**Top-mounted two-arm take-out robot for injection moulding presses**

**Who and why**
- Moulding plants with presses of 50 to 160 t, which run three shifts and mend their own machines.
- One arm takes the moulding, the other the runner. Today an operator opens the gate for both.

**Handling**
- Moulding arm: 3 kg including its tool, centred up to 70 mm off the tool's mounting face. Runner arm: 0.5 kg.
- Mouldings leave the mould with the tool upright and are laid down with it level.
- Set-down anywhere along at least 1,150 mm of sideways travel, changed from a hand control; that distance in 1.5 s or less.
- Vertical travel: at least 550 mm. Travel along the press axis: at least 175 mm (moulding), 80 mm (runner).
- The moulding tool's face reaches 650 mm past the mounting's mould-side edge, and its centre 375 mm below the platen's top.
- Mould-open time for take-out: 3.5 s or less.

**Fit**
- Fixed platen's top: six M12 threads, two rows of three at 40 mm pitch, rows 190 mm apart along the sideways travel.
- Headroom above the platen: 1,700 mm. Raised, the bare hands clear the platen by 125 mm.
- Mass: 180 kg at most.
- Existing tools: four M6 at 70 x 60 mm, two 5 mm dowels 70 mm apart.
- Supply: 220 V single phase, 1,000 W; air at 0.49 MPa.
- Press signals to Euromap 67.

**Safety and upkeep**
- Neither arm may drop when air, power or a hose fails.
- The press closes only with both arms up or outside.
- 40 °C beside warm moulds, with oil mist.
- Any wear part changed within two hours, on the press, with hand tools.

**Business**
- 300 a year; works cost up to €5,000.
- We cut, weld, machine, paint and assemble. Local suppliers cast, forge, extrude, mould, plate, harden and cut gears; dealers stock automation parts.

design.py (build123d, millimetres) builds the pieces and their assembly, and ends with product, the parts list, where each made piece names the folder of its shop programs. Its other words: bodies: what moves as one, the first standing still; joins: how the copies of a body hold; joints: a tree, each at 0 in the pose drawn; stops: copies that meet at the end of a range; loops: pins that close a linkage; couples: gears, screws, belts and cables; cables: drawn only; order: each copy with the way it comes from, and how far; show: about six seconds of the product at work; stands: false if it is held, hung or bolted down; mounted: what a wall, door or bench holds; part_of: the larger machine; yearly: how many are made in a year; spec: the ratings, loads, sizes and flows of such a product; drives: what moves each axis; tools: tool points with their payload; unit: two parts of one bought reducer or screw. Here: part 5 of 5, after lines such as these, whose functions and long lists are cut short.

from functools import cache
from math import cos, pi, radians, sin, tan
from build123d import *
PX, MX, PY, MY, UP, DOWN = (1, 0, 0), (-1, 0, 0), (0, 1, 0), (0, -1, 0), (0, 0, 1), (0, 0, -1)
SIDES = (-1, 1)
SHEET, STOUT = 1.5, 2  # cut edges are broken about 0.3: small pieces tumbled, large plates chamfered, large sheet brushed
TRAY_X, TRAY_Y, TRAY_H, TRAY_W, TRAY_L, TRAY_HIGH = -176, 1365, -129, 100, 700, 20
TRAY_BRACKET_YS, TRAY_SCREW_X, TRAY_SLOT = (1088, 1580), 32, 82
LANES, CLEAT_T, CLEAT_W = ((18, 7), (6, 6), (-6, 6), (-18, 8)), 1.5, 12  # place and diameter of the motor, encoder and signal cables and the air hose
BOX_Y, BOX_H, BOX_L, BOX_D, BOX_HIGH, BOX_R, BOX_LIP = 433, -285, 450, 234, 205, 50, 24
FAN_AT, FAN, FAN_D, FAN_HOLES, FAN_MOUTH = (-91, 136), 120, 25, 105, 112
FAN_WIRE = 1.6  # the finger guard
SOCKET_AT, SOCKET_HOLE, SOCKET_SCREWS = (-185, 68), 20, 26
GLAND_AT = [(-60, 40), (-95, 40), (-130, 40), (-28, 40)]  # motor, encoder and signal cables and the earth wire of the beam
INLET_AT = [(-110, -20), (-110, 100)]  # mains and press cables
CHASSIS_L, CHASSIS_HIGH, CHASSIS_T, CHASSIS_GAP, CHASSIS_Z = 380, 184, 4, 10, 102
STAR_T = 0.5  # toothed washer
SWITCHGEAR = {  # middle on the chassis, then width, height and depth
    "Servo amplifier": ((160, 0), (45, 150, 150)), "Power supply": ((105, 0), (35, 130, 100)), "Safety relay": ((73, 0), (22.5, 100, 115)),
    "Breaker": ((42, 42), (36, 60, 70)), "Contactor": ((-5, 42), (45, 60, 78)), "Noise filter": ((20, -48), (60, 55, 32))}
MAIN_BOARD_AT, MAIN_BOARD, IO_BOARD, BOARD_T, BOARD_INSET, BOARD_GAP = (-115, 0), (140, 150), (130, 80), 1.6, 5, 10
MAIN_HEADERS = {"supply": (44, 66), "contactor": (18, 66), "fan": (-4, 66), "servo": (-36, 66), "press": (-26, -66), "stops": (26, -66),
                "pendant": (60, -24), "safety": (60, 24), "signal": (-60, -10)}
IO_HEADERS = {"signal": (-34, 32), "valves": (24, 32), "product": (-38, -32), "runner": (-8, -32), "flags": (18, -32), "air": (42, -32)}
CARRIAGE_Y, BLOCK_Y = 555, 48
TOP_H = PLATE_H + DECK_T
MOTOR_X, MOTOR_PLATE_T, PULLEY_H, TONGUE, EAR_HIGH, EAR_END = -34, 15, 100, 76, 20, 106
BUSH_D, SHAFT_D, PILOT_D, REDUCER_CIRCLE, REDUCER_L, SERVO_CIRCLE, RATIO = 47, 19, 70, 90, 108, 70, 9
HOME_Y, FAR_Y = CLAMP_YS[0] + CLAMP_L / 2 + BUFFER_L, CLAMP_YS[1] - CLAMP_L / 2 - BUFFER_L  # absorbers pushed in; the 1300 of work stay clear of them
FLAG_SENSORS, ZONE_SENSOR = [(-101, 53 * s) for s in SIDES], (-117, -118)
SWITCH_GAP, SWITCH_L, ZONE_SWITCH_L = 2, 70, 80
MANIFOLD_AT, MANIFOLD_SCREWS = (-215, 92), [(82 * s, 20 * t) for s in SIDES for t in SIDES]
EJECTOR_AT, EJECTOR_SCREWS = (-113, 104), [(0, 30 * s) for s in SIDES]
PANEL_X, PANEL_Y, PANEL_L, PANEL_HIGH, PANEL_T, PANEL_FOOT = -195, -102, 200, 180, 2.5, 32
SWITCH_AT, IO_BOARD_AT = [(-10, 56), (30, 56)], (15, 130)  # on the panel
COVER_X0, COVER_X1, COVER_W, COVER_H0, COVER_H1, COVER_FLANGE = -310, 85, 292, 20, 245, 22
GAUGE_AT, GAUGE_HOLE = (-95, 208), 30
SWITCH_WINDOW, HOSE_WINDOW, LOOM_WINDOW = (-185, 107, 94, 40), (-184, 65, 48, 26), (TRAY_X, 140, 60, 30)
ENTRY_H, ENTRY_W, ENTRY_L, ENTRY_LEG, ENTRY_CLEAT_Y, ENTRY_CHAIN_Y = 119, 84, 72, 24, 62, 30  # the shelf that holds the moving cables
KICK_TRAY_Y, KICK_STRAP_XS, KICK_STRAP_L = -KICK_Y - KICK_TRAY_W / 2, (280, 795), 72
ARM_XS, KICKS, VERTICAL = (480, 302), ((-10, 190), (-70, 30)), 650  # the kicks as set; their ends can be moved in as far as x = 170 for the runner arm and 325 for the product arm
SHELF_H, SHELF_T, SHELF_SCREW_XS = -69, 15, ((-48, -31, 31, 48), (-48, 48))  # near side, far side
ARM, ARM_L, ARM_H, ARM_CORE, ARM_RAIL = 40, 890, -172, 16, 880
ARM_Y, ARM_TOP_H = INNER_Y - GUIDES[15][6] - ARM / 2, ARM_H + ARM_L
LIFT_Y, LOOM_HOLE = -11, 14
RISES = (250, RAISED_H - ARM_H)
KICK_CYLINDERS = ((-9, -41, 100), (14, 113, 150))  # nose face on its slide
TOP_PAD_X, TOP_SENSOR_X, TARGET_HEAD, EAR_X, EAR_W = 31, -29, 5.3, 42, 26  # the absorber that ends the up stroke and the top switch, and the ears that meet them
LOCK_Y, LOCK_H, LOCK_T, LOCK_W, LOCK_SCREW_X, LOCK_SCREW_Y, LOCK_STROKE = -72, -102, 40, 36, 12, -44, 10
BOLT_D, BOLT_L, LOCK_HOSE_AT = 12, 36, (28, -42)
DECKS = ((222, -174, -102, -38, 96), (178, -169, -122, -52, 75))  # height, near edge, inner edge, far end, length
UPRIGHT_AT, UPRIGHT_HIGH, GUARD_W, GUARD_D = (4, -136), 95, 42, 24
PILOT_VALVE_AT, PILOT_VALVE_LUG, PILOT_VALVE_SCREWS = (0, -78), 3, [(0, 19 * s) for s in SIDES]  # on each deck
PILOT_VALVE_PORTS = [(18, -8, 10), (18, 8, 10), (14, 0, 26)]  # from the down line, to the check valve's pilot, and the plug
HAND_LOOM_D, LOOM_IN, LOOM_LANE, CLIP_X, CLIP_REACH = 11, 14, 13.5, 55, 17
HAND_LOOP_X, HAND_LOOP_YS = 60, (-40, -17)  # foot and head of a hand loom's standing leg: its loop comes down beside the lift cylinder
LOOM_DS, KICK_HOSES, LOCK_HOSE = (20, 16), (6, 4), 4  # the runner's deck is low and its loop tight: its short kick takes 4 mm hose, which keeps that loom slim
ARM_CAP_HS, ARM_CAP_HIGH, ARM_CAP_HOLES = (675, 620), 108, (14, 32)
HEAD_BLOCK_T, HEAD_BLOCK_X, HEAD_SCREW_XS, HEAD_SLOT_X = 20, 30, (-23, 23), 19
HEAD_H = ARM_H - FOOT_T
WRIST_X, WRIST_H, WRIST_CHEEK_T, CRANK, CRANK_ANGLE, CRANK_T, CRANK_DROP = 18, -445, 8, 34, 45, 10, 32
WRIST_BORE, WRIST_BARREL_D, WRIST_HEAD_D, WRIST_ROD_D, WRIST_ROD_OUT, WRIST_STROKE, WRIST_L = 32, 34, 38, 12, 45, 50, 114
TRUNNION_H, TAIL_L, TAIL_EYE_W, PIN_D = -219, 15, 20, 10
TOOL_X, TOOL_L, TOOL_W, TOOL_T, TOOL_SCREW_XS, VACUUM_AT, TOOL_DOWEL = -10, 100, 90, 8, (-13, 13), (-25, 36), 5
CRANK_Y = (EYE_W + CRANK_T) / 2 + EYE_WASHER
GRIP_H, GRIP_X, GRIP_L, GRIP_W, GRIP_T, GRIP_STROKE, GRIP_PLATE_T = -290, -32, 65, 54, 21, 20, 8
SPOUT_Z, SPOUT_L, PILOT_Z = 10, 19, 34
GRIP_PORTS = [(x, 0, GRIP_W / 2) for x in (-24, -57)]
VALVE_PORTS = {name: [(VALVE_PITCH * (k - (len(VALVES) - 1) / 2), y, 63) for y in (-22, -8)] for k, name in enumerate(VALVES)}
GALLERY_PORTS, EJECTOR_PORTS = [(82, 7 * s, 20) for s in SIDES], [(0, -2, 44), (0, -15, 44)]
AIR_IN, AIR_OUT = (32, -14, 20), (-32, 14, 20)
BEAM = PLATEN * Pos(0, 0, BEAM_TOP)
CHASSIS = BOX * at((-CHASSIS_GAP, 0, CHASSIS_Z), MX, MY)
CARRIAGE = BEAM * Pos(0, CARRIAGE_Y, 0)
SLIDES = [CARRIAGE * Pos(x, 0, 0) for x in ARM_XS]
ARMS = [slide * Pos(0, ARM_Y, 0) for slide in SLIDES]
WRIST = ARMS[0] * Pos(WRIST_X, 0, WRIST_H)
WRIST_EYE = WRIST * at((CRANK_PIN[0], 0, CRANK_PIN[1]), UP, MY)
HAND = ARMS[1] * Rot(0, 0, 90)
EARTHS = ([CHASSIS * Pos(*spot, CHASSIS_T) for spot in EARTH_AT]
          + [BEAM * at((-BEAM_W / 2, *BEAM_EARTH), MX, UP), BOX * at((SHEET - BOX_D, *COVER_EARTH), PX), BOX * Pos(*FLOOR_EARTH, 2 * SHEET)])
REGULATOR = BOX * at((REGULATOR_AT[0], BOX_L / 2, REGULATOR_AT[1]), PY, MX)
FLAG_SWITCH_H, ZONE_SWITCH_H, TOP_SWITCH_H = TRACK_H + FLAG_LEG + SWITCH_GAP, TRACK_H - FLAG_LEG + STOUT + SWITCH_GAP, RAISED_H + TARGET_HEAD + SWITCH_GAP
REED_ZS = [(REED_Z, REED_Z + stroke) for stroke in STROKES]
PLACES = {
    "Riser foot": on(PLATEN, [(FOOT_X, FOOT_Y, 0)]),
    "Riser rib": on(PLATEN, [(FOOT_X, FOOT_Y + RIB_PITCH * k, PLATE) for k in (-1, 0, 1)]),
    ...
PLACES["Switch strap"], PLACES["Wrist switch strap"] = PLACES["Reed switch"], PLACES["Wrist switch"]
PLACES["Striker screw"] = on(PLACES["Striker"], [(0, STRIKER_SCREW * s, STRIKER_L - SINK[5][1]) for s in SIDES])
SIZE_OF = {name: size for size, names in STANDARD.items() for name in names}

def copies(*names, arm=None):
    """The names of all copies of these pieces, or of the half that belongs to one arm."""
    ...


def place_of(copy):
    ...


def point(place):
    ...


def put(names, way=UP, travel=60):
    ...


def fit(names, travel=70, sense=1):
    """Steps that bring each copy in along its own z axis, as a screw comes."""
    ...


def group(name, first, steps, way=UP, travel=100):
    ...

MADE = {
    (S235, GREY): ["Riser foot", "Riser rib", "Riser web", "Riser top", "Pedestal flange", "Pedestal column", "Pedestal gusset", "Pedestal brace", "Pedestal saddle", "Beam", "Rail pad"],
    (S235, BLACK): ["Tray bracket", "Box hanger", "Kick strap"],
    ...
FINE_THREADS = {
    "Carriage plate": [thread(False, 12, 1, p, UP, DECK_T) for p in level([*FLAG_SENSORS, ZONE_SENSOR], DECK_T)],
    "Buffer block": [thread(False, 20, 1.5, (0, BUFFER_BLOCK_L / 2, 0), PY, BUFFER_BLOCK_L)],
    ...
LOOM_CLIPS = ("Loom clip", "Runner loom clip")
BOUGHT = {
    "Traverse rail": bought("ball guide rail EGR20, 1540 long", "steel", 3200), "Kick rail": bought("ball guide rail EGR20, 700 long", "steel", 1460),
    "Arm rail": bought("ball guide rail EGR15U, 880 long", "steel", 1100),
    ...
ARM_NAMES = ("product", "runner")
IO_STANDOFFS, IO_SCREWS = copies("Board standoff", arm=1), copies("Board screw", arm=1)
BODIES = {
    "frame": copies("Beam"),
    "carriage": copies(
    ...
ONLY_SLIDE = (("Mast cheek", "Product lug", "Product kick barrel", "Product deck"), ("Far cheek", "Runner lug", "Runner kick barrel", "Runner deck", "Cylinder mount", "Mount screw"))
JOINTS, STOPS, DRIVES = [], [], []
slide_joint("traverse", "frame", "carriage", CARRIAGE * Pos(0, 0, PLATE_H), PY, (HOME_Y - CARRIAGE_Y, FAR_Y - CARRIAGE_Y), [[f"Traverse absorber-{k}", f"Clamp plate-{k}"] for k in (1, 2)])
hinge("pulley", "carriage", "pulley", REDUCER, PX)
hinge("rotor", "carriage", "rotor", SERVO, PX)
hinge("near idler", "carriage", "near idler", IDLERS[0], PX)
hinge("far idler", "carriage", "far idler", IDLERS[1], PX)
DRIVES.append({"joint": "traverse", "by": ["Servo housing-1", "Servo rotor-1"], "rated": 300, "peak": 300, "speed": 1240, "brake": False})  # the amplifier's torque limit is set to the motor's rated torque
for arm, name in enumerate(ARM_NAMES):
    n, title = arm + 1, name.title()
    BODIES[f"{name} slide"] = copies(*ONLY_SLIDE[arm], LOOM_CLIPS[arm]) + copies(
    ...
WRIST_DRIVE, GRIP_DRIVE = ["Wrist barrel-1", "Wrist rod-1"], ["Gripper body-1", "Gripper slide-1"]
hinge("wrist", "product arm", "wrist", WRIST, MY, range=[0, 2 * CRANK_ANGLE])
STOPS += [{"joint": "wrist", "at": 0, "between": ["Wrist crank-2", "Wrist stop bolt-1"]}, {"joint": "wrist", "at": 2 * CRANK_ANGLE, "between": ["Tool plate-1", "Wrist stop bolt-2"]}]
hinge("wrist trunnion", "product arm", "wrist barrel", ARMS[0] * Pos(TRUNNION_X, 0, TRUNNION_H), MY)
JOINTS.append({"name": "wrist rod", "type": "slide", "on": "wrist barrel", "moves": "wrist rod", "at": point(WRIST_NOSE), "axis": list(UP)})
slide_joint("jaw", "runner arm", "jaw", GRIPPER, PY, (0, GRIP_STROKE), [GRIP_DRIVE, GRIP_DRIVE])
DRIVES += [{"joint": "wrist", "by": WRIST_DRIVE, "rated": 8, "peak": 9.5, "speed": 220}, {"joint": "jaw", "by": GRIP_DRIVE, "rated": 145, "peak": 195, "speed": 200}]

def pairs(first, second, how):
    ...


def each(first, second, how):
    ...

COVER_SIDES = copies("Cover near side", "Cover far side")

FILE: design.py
JOINS = (
    # MIG fillets on riser, pedestal and beam; TIG seams on the sheet metal
    pairs(copies("Riser rib", "Riser web"), copies("Riser foot", "Riser top"), "weld")
    + pairs(copies("Pedestal column", "Pedestal gusset"), copies("Pedestal flange", "Pedestal saddle"), "weld")
    + each(copies("Pedestal gusset", "Pedestal brace"), copies("Pedestal column"), "weld") + each(copies("Pedestal brace"), copies("Pedestal saddle"), "weld")
    + pairs(copies("Rail pad"), copies("Beam"), "weld") + pairs(copies("Box fan end", "Box vent end"), copies("Box body"), "weld")
    + pairs(copies("Cover back", "Cover roof"), COVER_SIDES, "weld") + each(copies("Deck upright"), copies("Product deck", "Runner deck"), "weld")
    + each(copies("Entry shelf"), copies("Cover far side"), "weld")
    + pairs(copies("Box nut", "Chassis standoff"), copies("Box body"), "press")
    + each(copies("Board standoff"), 4 * copies("Box chassis") + 4 * copies("Instrument panel"), "press")
    + each(copies("Lid nut"), sorted(3 * COVER_SIDES, reverse=True) + 3 * copies("Cover back") + copies("Cover roof"), "press")
    + each(copies("Idler bearing outer ring"), sorted(2 * copies("Idler")), "press")
    + each(copies("Wrist bush"), copies("Wrist crank"), "press") + pairs(copies("Crank pin"), copies("Wrist crank"), "press")
    + each(copies("Loom grommet", "Cable entry"), copies("Arm end cover", "Arm dog", "Cover far side"), "press")
    + each(copies("Earth stud", "Clip nut"), copies("Box cover", "Box body", "Product deck", "Runner deck"), "press")
    + each(copies("Anchor pin"), sorted(2 * copies("Product anchor", "Runner anchor")), "press")
    + each(copies("Pilot valve nut"), sorted(2 * copies("Product deck", "Runner deck")), "press")
    + each(copies("Wrist clip", "Idler circlip"), copies("Wrist pin", "Idler"), "snap")
    + pairs(copies("Keyless bush"), copies("Drive pulley", "Reducer output"), "clamp") + each(copies("Reducer input"), copies("Servo rotor"), "clamp")
    + each(2 * copies("Switch strap"), copies("Reed switch") + sorted(2 * copies("Product kick barrel", "Runner kick barrel")), "tie")
    + each(2 * copies("Wrist switch strap"), copies("Wrist switch") + 2 * copies("Wrist barrel"), "tie"))


def slide_steps(arm):
    """A slide is built on the bench with its arm and hand, and run into the kick frame from its free end."""
    def own(*names):
        return copies(*names, arm=arm)

    name, title, reach = ARM_NAMES[arm], ARM_NAMES[arm].title(), RISES[arm] + 70
    blocks, screws = own("Kick block"), own("Kick block screw")
    far = (put(own("Arm block", "Landing bracket"), MY) + fit(own("Arm block screw", "Landing screw")) + put(blocks[2:], PY) + fit(screws[4:])
           + put(own("Lift absorber"), UP, 120) + put(own("Lift absorber nut"), DOWN, 90))
    near = put(blocks[:2], MY) + fit(screws[:4]) + put(copies(f"{title} lug"), PY) + fit(own("Lug screw"))
    lock = group(f"{name} lock cylinder", own("Lock barrel", "Lock pin"), fit(own("Lock bolt", "Lock elbow")), MY) + fit(own("Lock screw"))
    hook = put(copies("Runner stop"), UP, 400) if arm else put(copies("Product stop"), PX)
    top = put(copies(("Arm end cover", "Arm dog")[arm])) + fit(copies(("End cover screw", "Dog screw")[arm])) + (fit(copies("Dog bolt", "Dog nut")) if arm else [])
    foot = group("foot", copies("Arm foot"), fit(own("Switch target")), DOWN) + fit(own("Coupling screw")) if arm else put(copies("Arm collar"), DOWN)
    steps = (
        put(own("Lift barrel", "Lift rod"), UP, reach) + fit(own("Lift nose nut"), reach) + put(own("Coupling nut"), DOWN) + put(own("Rod coupling"), DOWN)
        + group(f"{name} lock", own("Lock bracket"), lock, MY) + fit(own("Lock bracket screw")) + fit(own("Lift check valve", "Lift flow control"))
        + fit(own("Top absorber"), 130) + fit(own("Top absorber nut")) + put(own("Top switch"), DOWN, 80) + fit(own("Top switch nut"))
        + group(f"{name} far cheek", copies(ONLY_SLIDE[arm][0]), far, PY) + group(f"{name} near cheek", own("Near cheek"), near, MY, 150) + fit(own("Shelf screw"))
        + fit(own("Striker")) + fit(own("Striker screw"))
        + group(f"{name} profile", own("Arm profile"), put(own("Arm rail"), PY) + fit(own("Arm rail screw")), UP, 900)
        + put(own("Stop nut"), UP, 400) + hook + fit(own("Stop screw"))
        + group(f"{name} cap", own("Arm cap"), fit(own("Arm cap screw")) + put(own("Arm cap nut"), PY), UP, 150) + top + put(own("Loom grommet"))
        + foot + put(own("Connecting block"), DOWN) + fit(own("Arm foot screw"))
        + (gripper_steps() if arm else wrist_steps())
        + (put(copies("Cylinder mount")) + fit(copies("Mount screw")) if arm else [])
        + put(copies(f"{title} kick barrel", f"{title} kick rod"), PX, 200) + put(own("Reed switch"), PY, 30) + [{"put": own("Switch strap"), "in_place": "tied"}] + fit(own("Kick nose nut"), 120) + put(own("Anchor inner nut"), MX)
        + fit(own("Kick flow control"))
        + group(f"{name} deck", copies(f"{title} deck"), put(own("Deck upright")) + fit(own("Clip nut", "Pilot valve nut"), 20) + put(copies(LOOM_CLIPS[arm]) + own("Pilot valve")) + fit(own("Clip screw", "Pilot valve screw")), UP, 700) + fit(own("Deck screw")))
    return (put(own("Anchor slot nut"), PX, 700) + group(f"{name} anchor", copies(f"{title} anchor"), put(own("Anchor pin"), DOWN, 20)) + fit(copies(("Long anchor screw", "Anchor screw")[arm]))
            + group(f"{name} slide", own("Slide shelf"), steps, PX, 800) + put(own("Anchor outer nut"), MX, 30))


def wrist_steps():
    near = group("rod bracket", copies("Rod bracket"), fit(["Switch target-1"]), MY) + fit(copies("Rod bracket screw"))
    bolts = fit(copies("Wrist stop nut"), 20) + fit(copies("Wrist stop bolt"), 30)
    drive = (put(copies("Rod eye nut"), DOWN) + put(copies("Rod eye"), DOWN) + fit(copies("Wrist flow control"))
             + put(copies("Wrist switch"), MX, 30) + [{"put": copies("Wrist switch strap"), "in_place": "tied"}])
    cranks = (put(["Wrist bush-1"], MY) + put(copies("Crank pin"), PY) + put(["Rod eye washer-1"], PY) + group("wrist cylinder", WRIST_DRIVE, drive, PY) + put(["Rod eye washer-2"], PY)
              + group("far crank", ["Wrist crank-2"], put(["Wrist bush-2"], PY), PY)
              + put(copies("Tool plate"), DOWN) + fit(copies("Tool plate screw", "Vacuum elbow")))
    return (group("near wrist cheek", ["Wrist cheek-1"], near, DOWN) + fit(["Coupling screw-1"]) + put(["Wrist cheek-2"], PY) + fit(copies("Wrist cheek screw"))
            + group("wrist stops", copies("Wrist stop block"), bolts, PX) + fit(copies("Stop block screw")) + group("wrist", ["Wrist crank-1"], cranks, MX, 120)
            + put(copies("Wrist spacer"), MX) + put(copies("Wrist pin"), PY, 70) + put(copies("Wrist clip"), PX, 40))


def gripper_steps():
    cylinder_steps = put(copies("Moving jaw"), PY) + fit(copies("Moving jaw screw", "Gripper fitting"))
    return (put(copies("Gripper plate"), MX) + fit(copies("Gripper plate screw")) + group("gripper", GRIP_DRIVE, cylinder_steps, MX) + fit(copies("Gripper screw"))
            + put(copies("Fixed jaw"), MX) + fit(copies("Fixed jaw screw")))


def box_steps():
    washers, lugs, screws, studs, nuts = (copies(f"Earth {part}") for part in ("washer", "lug", "screw", "stud", "nut"))
    cover, floor = (fit([studs[k]], 20, -1) + fit([washers[4 + k]]) + fit([lugs[4 + k]]) + fit([nuts[k]]) for k in (0, 1))
    chassis = (put(copies("Board standoff", arm=0) + washers[:3], MX) + put(copies(*SWITCHGEAR) + lugs[:3], MX, 200) + fit(copies("Switchgear screw") + screws[:3], 200)
               + put(copies("Main board"), MX) + fit(copies("Board screw", arm=0)))
    inside = (fit(copies("Box nut"), 20) + floor + put(copies("Chassis standoff"), MX) + put(copies("Box fan end"), MY) + put(copies("Box vent end"), PY)
              + put(copies("Box hanger"), PX) + fit(copies("Box screw"), 260) + fit(copies("Cable gland")) + fit(copies("Gland nut"), 30)
              + put(copies("Fan guard"), PY) + put(copies("Fan"), PY) + fit(copies("Fan screw")) + put(copies("Pendant socket"), PY) + fit(copies("Socket screw"))
              + fit(copies("Filter regulator")) + fit(copies("Regulator screw"))
              + group("chassis", copies("Box chassis"), chassis, MX, 260) + fit(copies("Chassis screw"), 260))
    return (group("box", copies("Box body"), inside, MX) + fit(copies("Hanger screw")) + fit(washers[3:4]) + fit(lugs[3:4]) + fit(screws[3:])
            + group("box cover", copies("Box cover"), cover, MX, 260) + fit(copies("Box cover screw"), 25))


def carriage_steps():
    idlers = [step for k, side in enumerate(("near", "far")) for step in group(
        f"{side} idler", copies("Idler", arm=k),
        [s for n in (2 * k + 1, 2 * k + 2) for s in put([f"Idler bearing inner ring-{n}", f"Idler bearing outer ring-{n}"], PX)]
        + put(copies("Idler circlip", arm=k), PX) + put(copies("Idler axle", arm=k), MX), PX)]
    drive = (put(copies("Reducer housing", "Reducer output", "Reducer input"), MX) + fit(copies("Reducer screw")) + put(copies("Servo housing", "Servo rotor"), MX) + fit(copies("Servo screw", "Hub screw"), 130)
             + put(copies("Drive pulley"), PX) + put(copies("Keyless bush"), PX) + idlers + put(copies("Idler washer"), PX) + fit(copies("Idler screw")))
    members = [step for k, (side, way) in enumerate((("Near", PY), ("Far", MY))) for step in group(
        f"{side.lower()} member", copies(f"{side} member"), put(copies("Kick rail", arm=k), way) + fit(copies("Kick rail screw", arm=k)))]
    plate = group("buffers", copies("Buffer block"), fit(copies("Traverse absorber")), DOWN) + fit(copies("Buffer block screw")) + members + fit(copies("Member screw"))
    panel = (put(IO_STANDOFFS, PY) + put(copies("Pressure switch", "Pressure gauge"), MY) + fit(copies("Switch screw", "Gauge nut"))
             + put(copies("Carriage board"), PY) + fit(IO_SCREWS))
    return (group("carriage", copies("Carriage plate"), plate) + fit(copies("Carriage screw")) + group("drive", copies("Motor plate"), drive, UP, 150) + fit(copies("Motor plate screw"))
            + put(copies("Flag switch", "Zone switch"), UP, 90) + fit(copies("Flag switch nut", "Zone switch nut"))
            + put(copies("Valve manifold", "Vacuum ejector")) + fit(copies("Valve screw")) + group("panel", copies("Instrument panel"), panel) + fit(copies("Panel screw"), 30))


def absorber_steps(n):
    inside = [{"put": [f"Absorber holder-{n}"]}, *fit([f"Kick absorber-{n}"], 130, -1), *fit([f"Kick absorber nut-{n}"])]
    return [{"group": f"absorber {n}", "steps": inside}, {"put": [f"@absorber {n}"], "path": [[0, 0, -30], [0, 100 * SIDES[n > 2], 0]]}]


PEDESTAL_STEPS = put(copies("Pedestal column")) + put(copies("Pedestal gusset"), MY) + put(copies("Pedestal brace"), PY) + put(copies("Pedestal saddle"))
COVER_STEPS = put(copies("Cover near side"), MY) + put(copies("Cover roof"), PY) + put(copies("Cover far side"), PY) + fit(copies("Lid nut"), 20)
COVER_STEPS += put(copies("Entry shelf"), PY) + fit(copies("Cable entry")) + [{"put": copies("Edge guard"), "in_place": "wound"}]  # the strip is pushed on round the window's edge
COVER_STEPS += put(copies("Entry cleat")) + fit(copies("Entry screw")) + fit(copies("Entry nut"), 20)
ORDER = (
    [{"put": copies("Riser foot")}] + put(copies("Riser rib")) + put(copies("Riser web"), UP, 90) + put(copies("Riser top"))
    + group("pedestal", copies("Pedestal flange"), PEDESTAL_STEPS)
    + [{"put": copies("Flange screw", arm=k), "path": [[0, 0, 30], [80 * s, 0, 0]]} for k, s in enumerate(SIDES)]
    + group("beam", copies("Beam"), put(copies("Rail pad"))) + fit(copies("Saddle screw"))
    + put(copies("Traverse rail")) + fit(copies("Traverse rail screw")) + put(copies("Traverse block"), MY, 700)
    + put(copies("Flag track"), MX) + put(copies("Flag nut"), MY, 1600) + fit(copies("Track screw")) + put(copies("Flag", "Zone flag"), MX) + fit(copies("Flag screw"))
    + put(copies("Tray bracket"), MX) + fit(copies("Tray bracket screw")) + put(copies("Traverse tray")) + put(copies("Tray cleat")) + fit(copies("Tray screw"))
    + box_steps() + carriage_steps()
    + put(copies("Clamp base", "Tension block")) + fit(copies("Tension block screw")) + [{"put": copies("Belt", "Belt wrap"), "in_place": "threaded"}]
    + put(copies("Clamp plate")) + fit(copies("Clamp screw")) + fit(copies("Tension screw")) + fit(copies("Clamp lock screw"))
    + slide_steps(1) + slide_steps(0)
    + put(copies("Kick end plate"), PX) + fit(copies("End plate screw")) + put(copies("Holder nut"), PX, 700) + put(copies("Kick strap"), DOWN) + fit(copies("Kick strap screw"))
    + [step for n in range(1, 5) for step in absorber_steps(n)]
    + fit(copies("Holder screw"))
    + put(copies("Kick tray"), MY) + put(copies("Loom cleat")) + fit(copies("Cleat screw", "Kick tray screw"))
    + group("cover", copies("Cover back"), COVER_STEPS, UP, 260) + fit(copies("Cover screw")) + put(copies("Cover lid")) + fit(copies("Lid screw"))
    + fit(copies("Beam cap")) + fit(copies("Beam cap screw")))


def run(body, frame, corners, radius):
    """Cable points along straight runs between these corners, rounded to that radius."""
    spots = [(frame * Pos(*c)).position for c in corners]
    ways = [(b - a).normalized() for a, b in zip(spots, spots[1:])]
    points = [(spots[0], ways[0])]
    for spot, before, after in zip(spots[1:], ways, ways[1:]):
        lead = radius * tan(radians(before.get_angle(after) / 2))
        points += [(spot - before * lead, before), (spot + after * lead, after)]
    points.append((spots[-1], ways[-1]))
    return [[body, [round(v, 1) for v in p], [round(v, 3) for v in way]] for k, (p, way) in enumerate(points) if k == 0 or (p - points[k - 1][0]).length > 1]


def cable(d, finish, *runs):
    """A cable through runs of (body, frame, corners), which may name their radius; between two runs it hangs free."""
    return {"d": d, "finish": finish, "through": [p for body, frame, corners, *radius in runs for p in run(body, frame, corners, *radius or [3.3 * d])]}


def bight(body, frame, start, end, way):
    """The run that closes a rolling loop: a half circle that leaves start along way, and comes back to end."""
    start, end = Vector(start), Vector(end)
    radius = (end - start).length / 2
    out = Vector(way) * radius
    return body, frame, [tuple((start + end) / 2 + out), tuple(end + out), tuple(end)], radius


def terminal(name, row, along=0):
    (x, y), (_, high, depth) = SWITCHGEAR[name]
    return (x + along, y + (high - 22) / 2 * row, CHASSIS_T + depth + 8)


def header(name):
    return (MAIN_BOARD_AT[0] + MAIN_HEADERS[name][0], MAIN_BOARD_AT[1] + MAIN_HEADERS[name][1], BOARD_GAP + BOARD_T)


def io_header(name):
    return (PANEL_X + IO_BOARD_AT[0] - IO_HEADERS[name][0], PANEL_Y + BOARD_GAP + BOARD_T, TOP_H + IO_BOARD_AT[1] + IO_HEADERS[name][1])


def rise(spot, z):
    return (spot[0], spot[1], z)


def box_wire(d, finish, start, end, height):
    return cable(d, finish, ("frame", CHASSIS, [start, rise(start, height), rise(end, height), end]))


def inlet(k, d, end, height):
    x, y = INLET_AT[k]
    return cable(d, LEAD, ("frame", CHASSIS, [(-y, -CHASSIS_Z - 70, -x - CHASSIS_GAP), (-y, -CHASSIS_Z + 40, -x - CHASSIS_GAP), rise(end, height), end]))


def through_gland(k, lead):
    x, z = GLAND_AT[k]
    return [(-BOX_L / 2 + out, z - CHASSIS_Z, -x - CHASSIS_GAP) for out in (lead, -35)]


def to_carriage(k, finish, first, *corners):
    """From its first run under the cleat of the traverse tray, in a rolling loop to the cleat on the carriage, and on under the cover."""
    x, d = TRAY_X + LANES[k][0], LANES[k][1]
    low, high = TRAY_H + SHEET + d / 2, ENTRY_H + d / 2
    turn = TRAY_BRACKET_YS[0] + LOOP_SPARE + (CARRIAGE_Y - HOME_Y) / 2
    clamped = [(ENTRY_CLEAT_Y + 14, high), (ENTRY_CLEAT_Y - 16, high), (15, LOOM_WINDOW[1]), (-38, LOOM_WINDOW[1])]
    return cable(d, finish, first, ("frame", BEAM, [(x, y, low) for y in (TRAY_Y - TRAY_L / 2 - 10, turn)]), bight("carriage", BEAM, (x, turn, low), (x, turn, high), PY),
                 ("carriage", CARRIAGE, [*[(x, COVER_W / 2 + y, h) for y, h in clamped], *corners]))


def from_box(k, start, height):
    way_out = through_gland(k, 50)
    return ("frame", CHASSIS, [start, rise(start, height), (-BOX_L / 2 + 110, way_out[0][1], height), *way_out])


def lug_end(k, frame, lead):
    """The last straight run into an earth lug."""
    return [tuple((frame.inverse() * EARTHS[k] * Pos(0, y, STAR_T + 2.5)).position) for y in (17 + lead, 17)]


def on_plate(middle, spot):
    return (middle[0] + spot[0], middle[1] + spot[1], TOP_H + spot[2])


def valve_port(name, row=0):
    return on_plate(MANIFOLD_AT, VALVE_PORTS[name][row])


def switch_back(k, up):
    return (PANEL_X + SWITCH_AT[k][0], PANEL_Y, TOP_H + SWITCH_AT[k][1] + up)


def over_motor(d, finish, start, end, height):
    """From the back of the instrument panel, over the motor, and down to the end."""
    out = (start[0], start[1] + 30, start[2])
    return cable(d, finish, ("carriage", CARRIAGE, [start, out, *[rise(out, height)] * (start[2] < height - 30), rise(end, height), end]))


def behind_panel(start, end):
    return cable(3, LEAD, ("carriage", CARRIAGE, [start, (start[0], PANEL_Y + 34, start[2]), (end[0], PANEL_Y + 34, end[2]), end]))


def loom_start(arm):
    return (LOOM_START, KICK_TRAY_Y - LOOM_LANE * SIDES[arm], TOP_H + SHEET + LOOM_DS[arm] / 2)


def to_loom(arm, k, d, finish, *first):
    """A hose or lead from under the cover, through its own place in the hose window, to the start of its slide's loom."""
    x, h, start = HOSE_WINDOW[0] - WINDOW_PITCH * (k // 3 + 0.5) * SIDES[arm], HOSE_WINDOW[1] + WINDOW_PITCH * (k % 3 - 1), loom_start(arm)
    way_out = [(x, -60, first[-1][2]), (x, -60, h + 7), (x, PANEL_Y - 6, h + 7), (x, -COVER_W / 2 + 10, h), (x, -172 - 8 * arm, h), (start[0] - 45, start[1] - 6, start[2]), start]
    return cable(d, finish, ("carriage", CARRIAGE, [*first, *way_out]))


def feeds(arm):
    """All that one slide's loom gathers."""
    name, hand, plug = ARM_NAMES[arm], ("wrist", "jaw")[arm], io_header(ARM_NAMES[arm])
    hoses = [(d, valve_port(valve, row)) for d, valve in ((KICK_HOSES[arm], f"{name} kick"), (6, f"{name} vertical"), (4, hand)) for row in (0, 1)]
    hoses += [(LOCK_HOSE, valve_port("locks"))] + [(6, EJECTOR_OUT)] * (arm == 0)
    return ([to_loom(arm, k, d, HOSE, port, rise(port, HOSE_H), (HOSE_WINDOW[0], 0, HOSE_H)) for k, (d, port) in enumerate(hoses)]
            + [to_loom(arm, len(hoses), 5, LEAD, plug, (plug[0], -50, plug[2]))])


def loom_end(arm):
    return (LOOM_END, DECKS[arm][1] + LOOM_IN, DECKS[arm][0] + LOOM_DS[arm] / 2)


def loom(arm):
    """Hoses and switch leads of one slide in their sleeve, along the kick tray and in a rolling loop to its deck."""
    start, end, body = loom_start(arm), loom_end(arm), f"{ARM_NAMES[arm]} slide"
    turn = DECKS[arm][4] + LOOP_SPARE + KICKS[arm][1] / 2
    return cable(LOOM_DS[arm], HOSE, ("carriage", CARRIAGE, [start, (ARM_XS[arm] + turn, *start[1:])]),
                 bight(body, SLIDES[arm], (turn, *start[1:]), (turn, *end[1:]), PX), (body, SLIDES[arm], [(CLIP_X, *end[1:]), end]))


def spout(copy, frame, lead, z=SPOUT_Z):
    """The last straight run into a flow control."""
    return [tuple((frame.inverse() * place_of(copy) * Pos(x, 0, z)).position) for x in (SPOUT_L + lead, SPOUT_L)]


def branch(arm, d, finish, *corners):
    """From the end of a slide's loom, across its deck."""
    return cable(d, finish, (f"{ARM_NAMES[arm]} slide", SLIDES[arm], [loom_end(arm), *corners]))


def slide_cables(arm):
    top, (nose, y, h), frame, n = loom_end(arm)[2], KICK_CYLINDERS[arm], SLIDES[arm], arm + 1
    edge, across = (LOOM_END + 6, -68, top), (LOOM_END + 6, y - 29, top)
    supply, pilot, plug = [(PILOT_VALVE_AT[0] + a, PILOT_VALVE_AT[1] + b, DECKS[arm][0] + c) for a, b, c in PILOT_VALVE_PORTS]
    front, rear = (spout(copy, frame, 30) for copy in copies("Kick flow control", arm=arm))
    x, inside = UPRIGHT_AT[0], UPRIGHT_AT[1] + 10
    crest = max(ARM_CAP_HS[arm] + ARM_CAP_HIGH + 16, ARM_TOP_H + 50) + RISES[arm] / 2  # the loop still clears the cap with the arm right up
    foot, head = (HAND_LOOP_X, HAND_LOOP_YS[0]), (HAND_LOOP_X, HAND_LOOP_YS[1] - ARM_Y)
    to_hand = [loom_end(arm), (LOOM_END + 4, -70, top), (x, inside, top + 75), (x, inside, top + 130), (*foot, top + 230), (*foot, 500)]
    return [
        branch(arm, KICK_HOSES[arm], HOSE, (front[0][0], y - 45, top), *front), branch(arm, KICK_HOSES[arm], HOSE, across, *rear),
        *[branch(arm, 4, LEAD, across, (nose + z + 30, y + 17, h + 45), (nose + z + 30, y + 17, h), (nose + z + 16, y + 17, h)) for z in REED_ZS[arm]],
        branch(arm, 6, HOSE, edge, (LOOM_END, -68, 30), *spout(f"Lift check valve-{n}", frame, 30)),
        branch(arm, 6, HOSE, (LOOM_END + 10, *supply[1:]), supply), branch(arm, 4, LEAD, (LOOM_END + 6, *plug[1:]), plug),
        cable(6, HOSE, (f"{ARM_NAMES[arm]} slide", frame, [pilot, (LOOM_END + 10, *pilot[1:]), (LOOM_END, -68, 30), *spout(f"Lift check valve-{n}", frame, 30, PILOT_Z)])),
        branch(arm, 6, HOSE, edge, (21, -26, top + 30), (21, -26, 560), (29, -40, 600), *spout(f"Lift flow control-{n}", frame, 22)),
        branch(arm, LOCK_HOSE, HOSE, edge, (LOOM_END, -68, 50), (*LOCK_HOSE_AT, 10), (*LOCK_HOSE_AT, LOCK_H), spout(f"Lock elbow-{n}", frame, 0)[1]),
        branch(arm, 4, LEAD, edge, (LOOM_END, -68, 35), (TOP_SENSOR_X, -50, 35), (TOP_SENSOR_X, LIFT_Y, 10), (TOP_SENSOR_X, LIFT_Y, TOP_SWITCH_H + SWITCH_L)),
        cable(HAND_LOOM_D, HOSE, (f"{ARM_NAMES[arm]} slide", frame, to_hand), (f"{ARM_NAMES[arm]} arm", ARMS[arm], [(*head, crest - 80), (*head, crest), (0, 0, crest), (0, 0, HAND_H)]))]


def from_head(d, finish, body, frame, corners, *more):
    """From the end of a hand's loom, in the slot of its connecting block."""
    return cable(d, finish, (body, frame, [(0, 0, HAND_H), *corners]), *more)


def wrist_cables():
    (front, rear), x, low = (spout(copy, ARMS[0], 8) for copy in copies("Wrist flow control")), HEAD_SLOT_X + 3, HEAD_H - HEAD_BLOCK_T
    switches = [(ARMS[0].inverse() * place * Pos(0, WRIST_BARREL_D / 2 + 3.5, 16)).position for place in PLACES["Wrist switch"]]
    under_pin = [(14, -2, low + 4), (14, -2, low - 4), (12, -15, TRUNNION_H - 12), (-24, -15, TRUNNION_H - 12)]
    shelf, y = SHELF_H - RISES[0], VACUUM_AT[1]  # the vacuum hose stays between the cheeks as far as they rise through the shelf
    round_cheek = [(13, 1, low), (x, CRANK_Y, low - 22), (x, CRANK_Y, shelf - 4), (46, CRANK_Y, shelf - 26), (48, y, shelf - 50), (42, y, shelf - 80), (42, y, WRIST_H + 10)]
    return [from_head(4, HOSE, "product arm", ARMS[0], [(x, 0, low + 6), *rear]),
            from_head(4, HOSE, "product arm", ARMS[0], [(x - 2, -3, low + 6), (x - 2, -3, low - 4), (x, -12, low - 22), (x, -12, front[0][2] + 20), *front]),
            *[from_head(3, LEAD, "product arm", ARMS[0], [*under_pin, (-26, -14, p.Z + 20), (p.X, 0, p.Z + 7), tuple(p)]) for p in switches],
            from_head(6, HOSE, "product arm", ARMS[0], round_cheek, ("wrist", WRIST, spout("Vacuum elbow-1", WRIST, 6)))]


def gripper_lead(d, finish, x, up):
    y, low = ARM / 2 + GRIP_PLATE_T + GRIP_T / 2, HEAD_H - HEAD_BLOCK_T
    return from_head(d, finish, "runner arm", HAND, [(-HEAD_SLOT_X, 0, low + 6), (-HEAD_SLOT_X, 0, low - 18), (GRIP_X + x, y, low - 22), (GRIP_X + x, y, GRIP_H + GRIP_W / 2 + up)])


# Cables and hoses
# Supply rails
#   220 V, 4.5 A: mains lead, breaker 10 A, noise filter; then the contactor to the servo amplifier (400 W, 2.8 A, torque limit set to the motor's rated torque), and straight to the power supply
#   24 V, 4.5 A: power supply to the main board, fused there at 3 A; it feeds the fan, the pendant, the safety relay and, by the signal cable, the carriage board
#   24 V safe: the safety relay's instant output; it feeds the ten coils of the five motion valves, the two pilot valves and the three permit relays of the press, and both controllers read it
#   24 V drive: the safety relay's output that drops 0.5 s later; it feeds the contactor's coil and the amplifier's safe torque off input
#   air, 0.49 MPa: filter regulator on the box, air hose, valve manifold, whose gallery also feeds the gauge and the pressure switch
# Earth: the mains lead to a screw of its own on the chassis, and from a second one to box floor, box cover and beam, each on a toothed washer;
#   from a third to the amplifier's earth terminal, and on to the motor by its cable.
# Servo motor and encoder: amplifier, by the motor and the encoder cable. Amplifier: step, direction and enable from the main board; home and far limit straight from their switches.
# Pilot valves: each coil lies parallel to the down coil of its arm's vertical valve, by the slide loom.
# Thirteen valve coils: drivers on the carriage board, by the valve lead. Flag, zone, pressure and vacuum switches: inputs of the carriage board, by their leads.
# Reed, wrist, top and gripper switches: inputs of the carriage board, by the slide looms. The carriage board talks to the main board by RS-485 in the signal cable.
# Stop: the pendant's button, the press's stop and its gate lie in series in both channels of the safety relay, which stays out until the pendant's reset key is pressed.
#   The motion valves go to their closed centres, so kicks, verticals and wrist stay where they are; jaw, vacuum and locks stay live.
#   The amplifier brakes the traverse into its resistor, and then loses its power; without power it shorts the motor. Two more contacts of the button stop the press (Euromap 67).
# Mould area free: both top switches and the zone switch work relays of their own; the press may close only with both arms up or the carriage outside, whatever the controllers do.
# Verticals: a check valve on each lifting port opens only while the down line is under pressure and the pilot valve is live, so a burst hose drops no arm;
#   a stop or a power cut vents the pilot and leaves the down line shut.
# Fall locks: their valve holds the bolts back, and vents when the power goes or the pressure switch sees less than 0.35 MPa; the loaded arm sinks only under 0.22.
# Press: dry relay contacts and its own signals on the main board, by the press cable.
LEAD, HOSE, WIRE, EARTH = "#77797b rubber", "#b9c2c8 plastic", "red plastic", "green plastic"
LOOM_START, LOOM_END, WINDOW_PITCH, HAND_H, HOSE_H = -50, 34, 7, HEAD_H, TOP_H + 95
LOOP_SPARE = 25  # a loop rolls half as far as its axis travels; at the end of the travel this much still lies straight beyond the cleat
EJECTOR_IN, EJECTOR_OUT = [on_plate(EJECTOR_AT, port) for port in EJECTOR_PORTS]
FAN_LEAD = (BOX_L / 2 - SHEET - FAN_WIRE - FAN_D, FAN_AT[1] - CHASSIS_Z + 56, 60)
SOCKET_BACK = (BOX_L / 2 - SHEET - 20, SOCKET_AT[1] - CHASSIS_Z, -SOCKET_AT[0] - CHASSIS_GAP)
SUPPLY_EARTH, BONDING, DRIVE_EARTH, EARTH_TERMINAL = lug_end(0, CHASSIS, 11), lug_end(1, CHASSIS, 14), lug_end(2, CHASSIS, 14), terminal("Servo amplifier", 1, 15)
BEAM_BOND, COVER_BOND, FLOOR_BOND = lug_end(3, BEAM, 32), lug_end(4, CHASSIS, 15), lug_end(5, CHASSIS, 12)
CABLES = [
    inlet(0, 7, terminal("Breaker", -1), 125), inlet(1, 10, header("press"), 55), box_wire(5, LEAD, header("press"), header("stops"), 40),
    cable(3, EARTH, ("frame", CHASSIS, [(-INLET_AT[0][1], 25 - CHASSIS_Z, 100), rise(SUPPLY_EARTH[0], 100), *SUPPLY_EARTH])),
    cable(3, EARTH, ("frame", CHASSIS, [*COVER_BOND[::-1], (*COVER_BOND[0][:2], 165), rise(BONDING[0], 165), *BONDING])),
    cable(3, EARTH, ("frame", CHASSIS, [*FLOOR_BOND[::-1], (FLOOR_BOND[0][0], BONDING[0][1], FLOOR_BOND[0][2]), rise(BONDING[0], FLOOR_BOND[0][2]), *BONDING])),
    cable(4, EARTH, ("frame", CHASSIS, [*BONDING[::-1], rise(BONDING[0], 45), (-170, through_gland(3, 0)[0][1], 45), *through_gland(3, 25)]),
          ("frame", BEAM, [(BEAM_BOND[0][0] - 12, BEAM_BOND[0][1], -110), (BEAM_BOND[0][0] - 12, *BEAM_BOND[0][1:]), (BEAM_BOND[0][0], BEAM_BOND[0][1] - 20, BEAM_BOND[0][2]), BEAM_BOND[1]])),
    box_wire(4, WIRE, terminal("Breaker", 1), terminal("Noise filter", -1, -18), 135),
    box_wire(4, WIRE, terminal("Noise filter", 1, -18), terminal("Contactor", -1), 110),
    box_wire(4, WIRE, terminal("Noise filter", 1, 18), terminal("Power supply", -1), 135),
    box_wire(5, WIRE, terminal("Contactor", 1, 8), terminal("Servo amplifier", 1, 10), 190),
    box_wire(4, "blue plastic", terminal("Power supply", 1), header("supply"), 150),
    box_wire(3, "blue plastic", header("contactor"), terminal("Contactor", 1, -8), 110),
    box_wire(6, LEAD, header("safety"), terminal("Safety relay", 1), 160),
    box_wire(5, LEAD, header("servo"), terminal("Servo amplifier", 1, -10), 182),
    cable(4, LEAD, ("frame", CHASSIS, [header("fan"), rise(header("fan"), 60), (-60, *FAN_LEAD[1:]), FAN_LEAD])),
    cable(5, LEAD, ("frame", CHASSIS, [header("pendant"), rise(header("pendant"), SOCKET_BACK[2]), (120, *SOCKET_BACK[1:]), SOCKET_BACK])),
    to_carriage(0, LEAD, from_box(0, terminal("Servo amplifier", -1, 10), 205), (-175, 70, 175), (-212, 0, 185), (-212, 0, PULLEY_H + 42)),
    to_carriage(1, LEAD, from_box(1, terminal("Servo amplifier", -1, -10), 190), (-200, 70, 170), (-242, 0, 180), (-242, 0, PULLEY_H + 42)),
    to_carriage(2, LEAD, from_box(2, header("signal"), 120), (-165, 50, 200), (io_header("signal")[0], -40, io_header("signal")[2]), io_header("signal")),
    cable(8, HOSE, ("frame", REGULATOR, [(AIR_IN[0], -85, AIR_IN[2]), AIR_IN])),
    to_carriage(3, HOSE, ("frame", REGULATOR, [AIR_OUT, (AIR_OUT[0], 75, AIR_OUT[2]), (AIR_OUT[0], 75, 70)]),
                (-215, 60, 165), (-282, 5, 165), (-282, 5, TOP_H + 17), (-282, MANIFOLD_AT[1] - 28, TOP_H + 17)),
    *feeds(0), *feeds(1),
    cable(6, HOSE, ("carriage", CARRIAGE, [valve_port("vacuum"), rise(valve_port("vacuum"), HOSE_H), rise(EJECTOR_IN, HOSE_H), EJECTOR_IN])),
    over_motor(4, HOSE, (GAUGE_AT[0], PANEL_Y + 8, GAUGE_AT[1]), on_plate(MANIFOLD_AT, GALLERY_PORTS[1]), 190),
    over_motor(4, HOSE, switch_back(0, -2), on_plate(MANIFOLD_AT, GALLERY_PORTS[0]), 155), over_motor(4, HOSE, switch_back(1, -2), EJECTOR_OUT, 155),
    over_motor(5, LEAD, io_header("valves"), on_plate(MANIFOLD_AT, (-47, 30, 53)), 200),
    *[over_motor(4, LEAD, io_header("flags"), (*spot, FLAG_SWITCH_H + SWITCH_L), 160) for spot in FLAG_SENSORS],
    cable(4, LEAD, ("carriage", CARRIAGE, [io_header("flags"), (io_header("flags")[0], -66, io_header("flags")[2]), (-88, -66, 110), (-88, ZONE_SENSOR[1], 110),
                                           (*ZONE_SENSOR, 90), (*ZONE_SENSOR, ZONE_SWITCH_H + ZONE_SWITCH_L)])),
    *[behind_panel(io_header("air"), switch_back(k, 2.5)) for k in (0, 1)],
    loom(0), loom(1), *slide_cables(0), *slide_cables(1),
    *wrist_cables(), *[gripper_lead(4, HOSE, x, 14) for x, _, _ in GRIP_PORTS], gripper_lead(4, LEAD, -40, 0),
    cable(4, EARTH, ("frame", CHASSIS, [*DRIVE_EARTH[::-1], *[rise(spot, 198) for spot in (DRIVE_EARTH[0], EARTH_TERMINAL)], EARTH_TERMINAL])),
]

product = {
    "name": "Two-arm take-out robot for an injection moulding machine",
    "yearly": 300,
    "pieces": {**{name: {"folder": name.lower().replace(" ", "_"), "material": material, "finish": finish, **({"threads": FINE_THREADS[name]} if name in FINE_THREADS else {})}
                  for (material, finish), names in MADE.items() for name in names},
               **{name: {"bought": size} for name, size in SIZE_OF.items()}, **BOUGHT},
    "bodies": BODIES,
    "joins": JOINS,
    "joints": JOINTS,
    "stops": STOPS,
    "loops": [{"between": ["wrist rod", "wrist"], "at": point(WRIST_EYE), "axis": list(PY)}],
    "couples": [*[{"follows": f"{side} idler", "drive": "traverse", "between": [f"Idler-{k}", "Belt-1"], "friction": True} for k, side in ((1, "near"), (2, "far"))],
                {"follows": "pulley", "drive": "near idler", "between": ["Drive pulley-1", "Idler-1"], "belt": "Belt wrap-1", "crossed": True},  # the belt itself turns the pulley, 225 mm a turn
                {"follows": "rotor", "drive": "pulley", "ratio": RATIO, "between": ["Reducer input-1", "Reducer output-1"], "unit": True}],
    "drives": DRIVES,
    "tools": [{"on": "Tool plate-1", "at": point(WRIST * Pos(TOOL_X, 0, -CRANK_DROP - TOOL_T)), "payload_kg": 3},
              {"on": "Fixed jaw-1", "at": point(place_of("Fixed jaw-1")), "payload_kg": 0.5}],
    "cables": CABLES,
    "order": ORDER,
    "show": [{"move": {"product vertical": 250, "runner vertical": 40, "product kick": -10, "runner kick": 30, "product stop": 150}, "seconds": 0.6},
             {"move": {"traverse": -320, "wrist": 90}, "seconds": 0.7},
             {"move": {"product vertical": -270, "runner vertical": -367}, "seconds": 0.7},
             {"move": {"product kick": 190, "runner kick": -70}, "seconds": 0.6},
             {"move": {"jaw": GRIP_STROKE}, "seconds": 0.3},
             {"move": {"product kick": -10, "runner kick": 30}, "seconds": 0.6},
             {"move": {"product vertical": 250, "runner vertical": 40}, "seconds": 0.7},
             {"move": {"traverse": 900}, "seconds": 1.3},
             {"move": {"wrist": 0, "jaw": 0, "product vertical": -270}, "seconds": 0.7},
             {"move": {"product vertical": 250}, "seconds": 0.7}, {"move": {"traverse": 0}, "seconds": 1}],
    "stands": False, "mounted": ["Riser foot-1"], "part_of": "injection moulding machine",
    "spec": {"grams": 150000, "volts": 220, "watts": 1000},
}
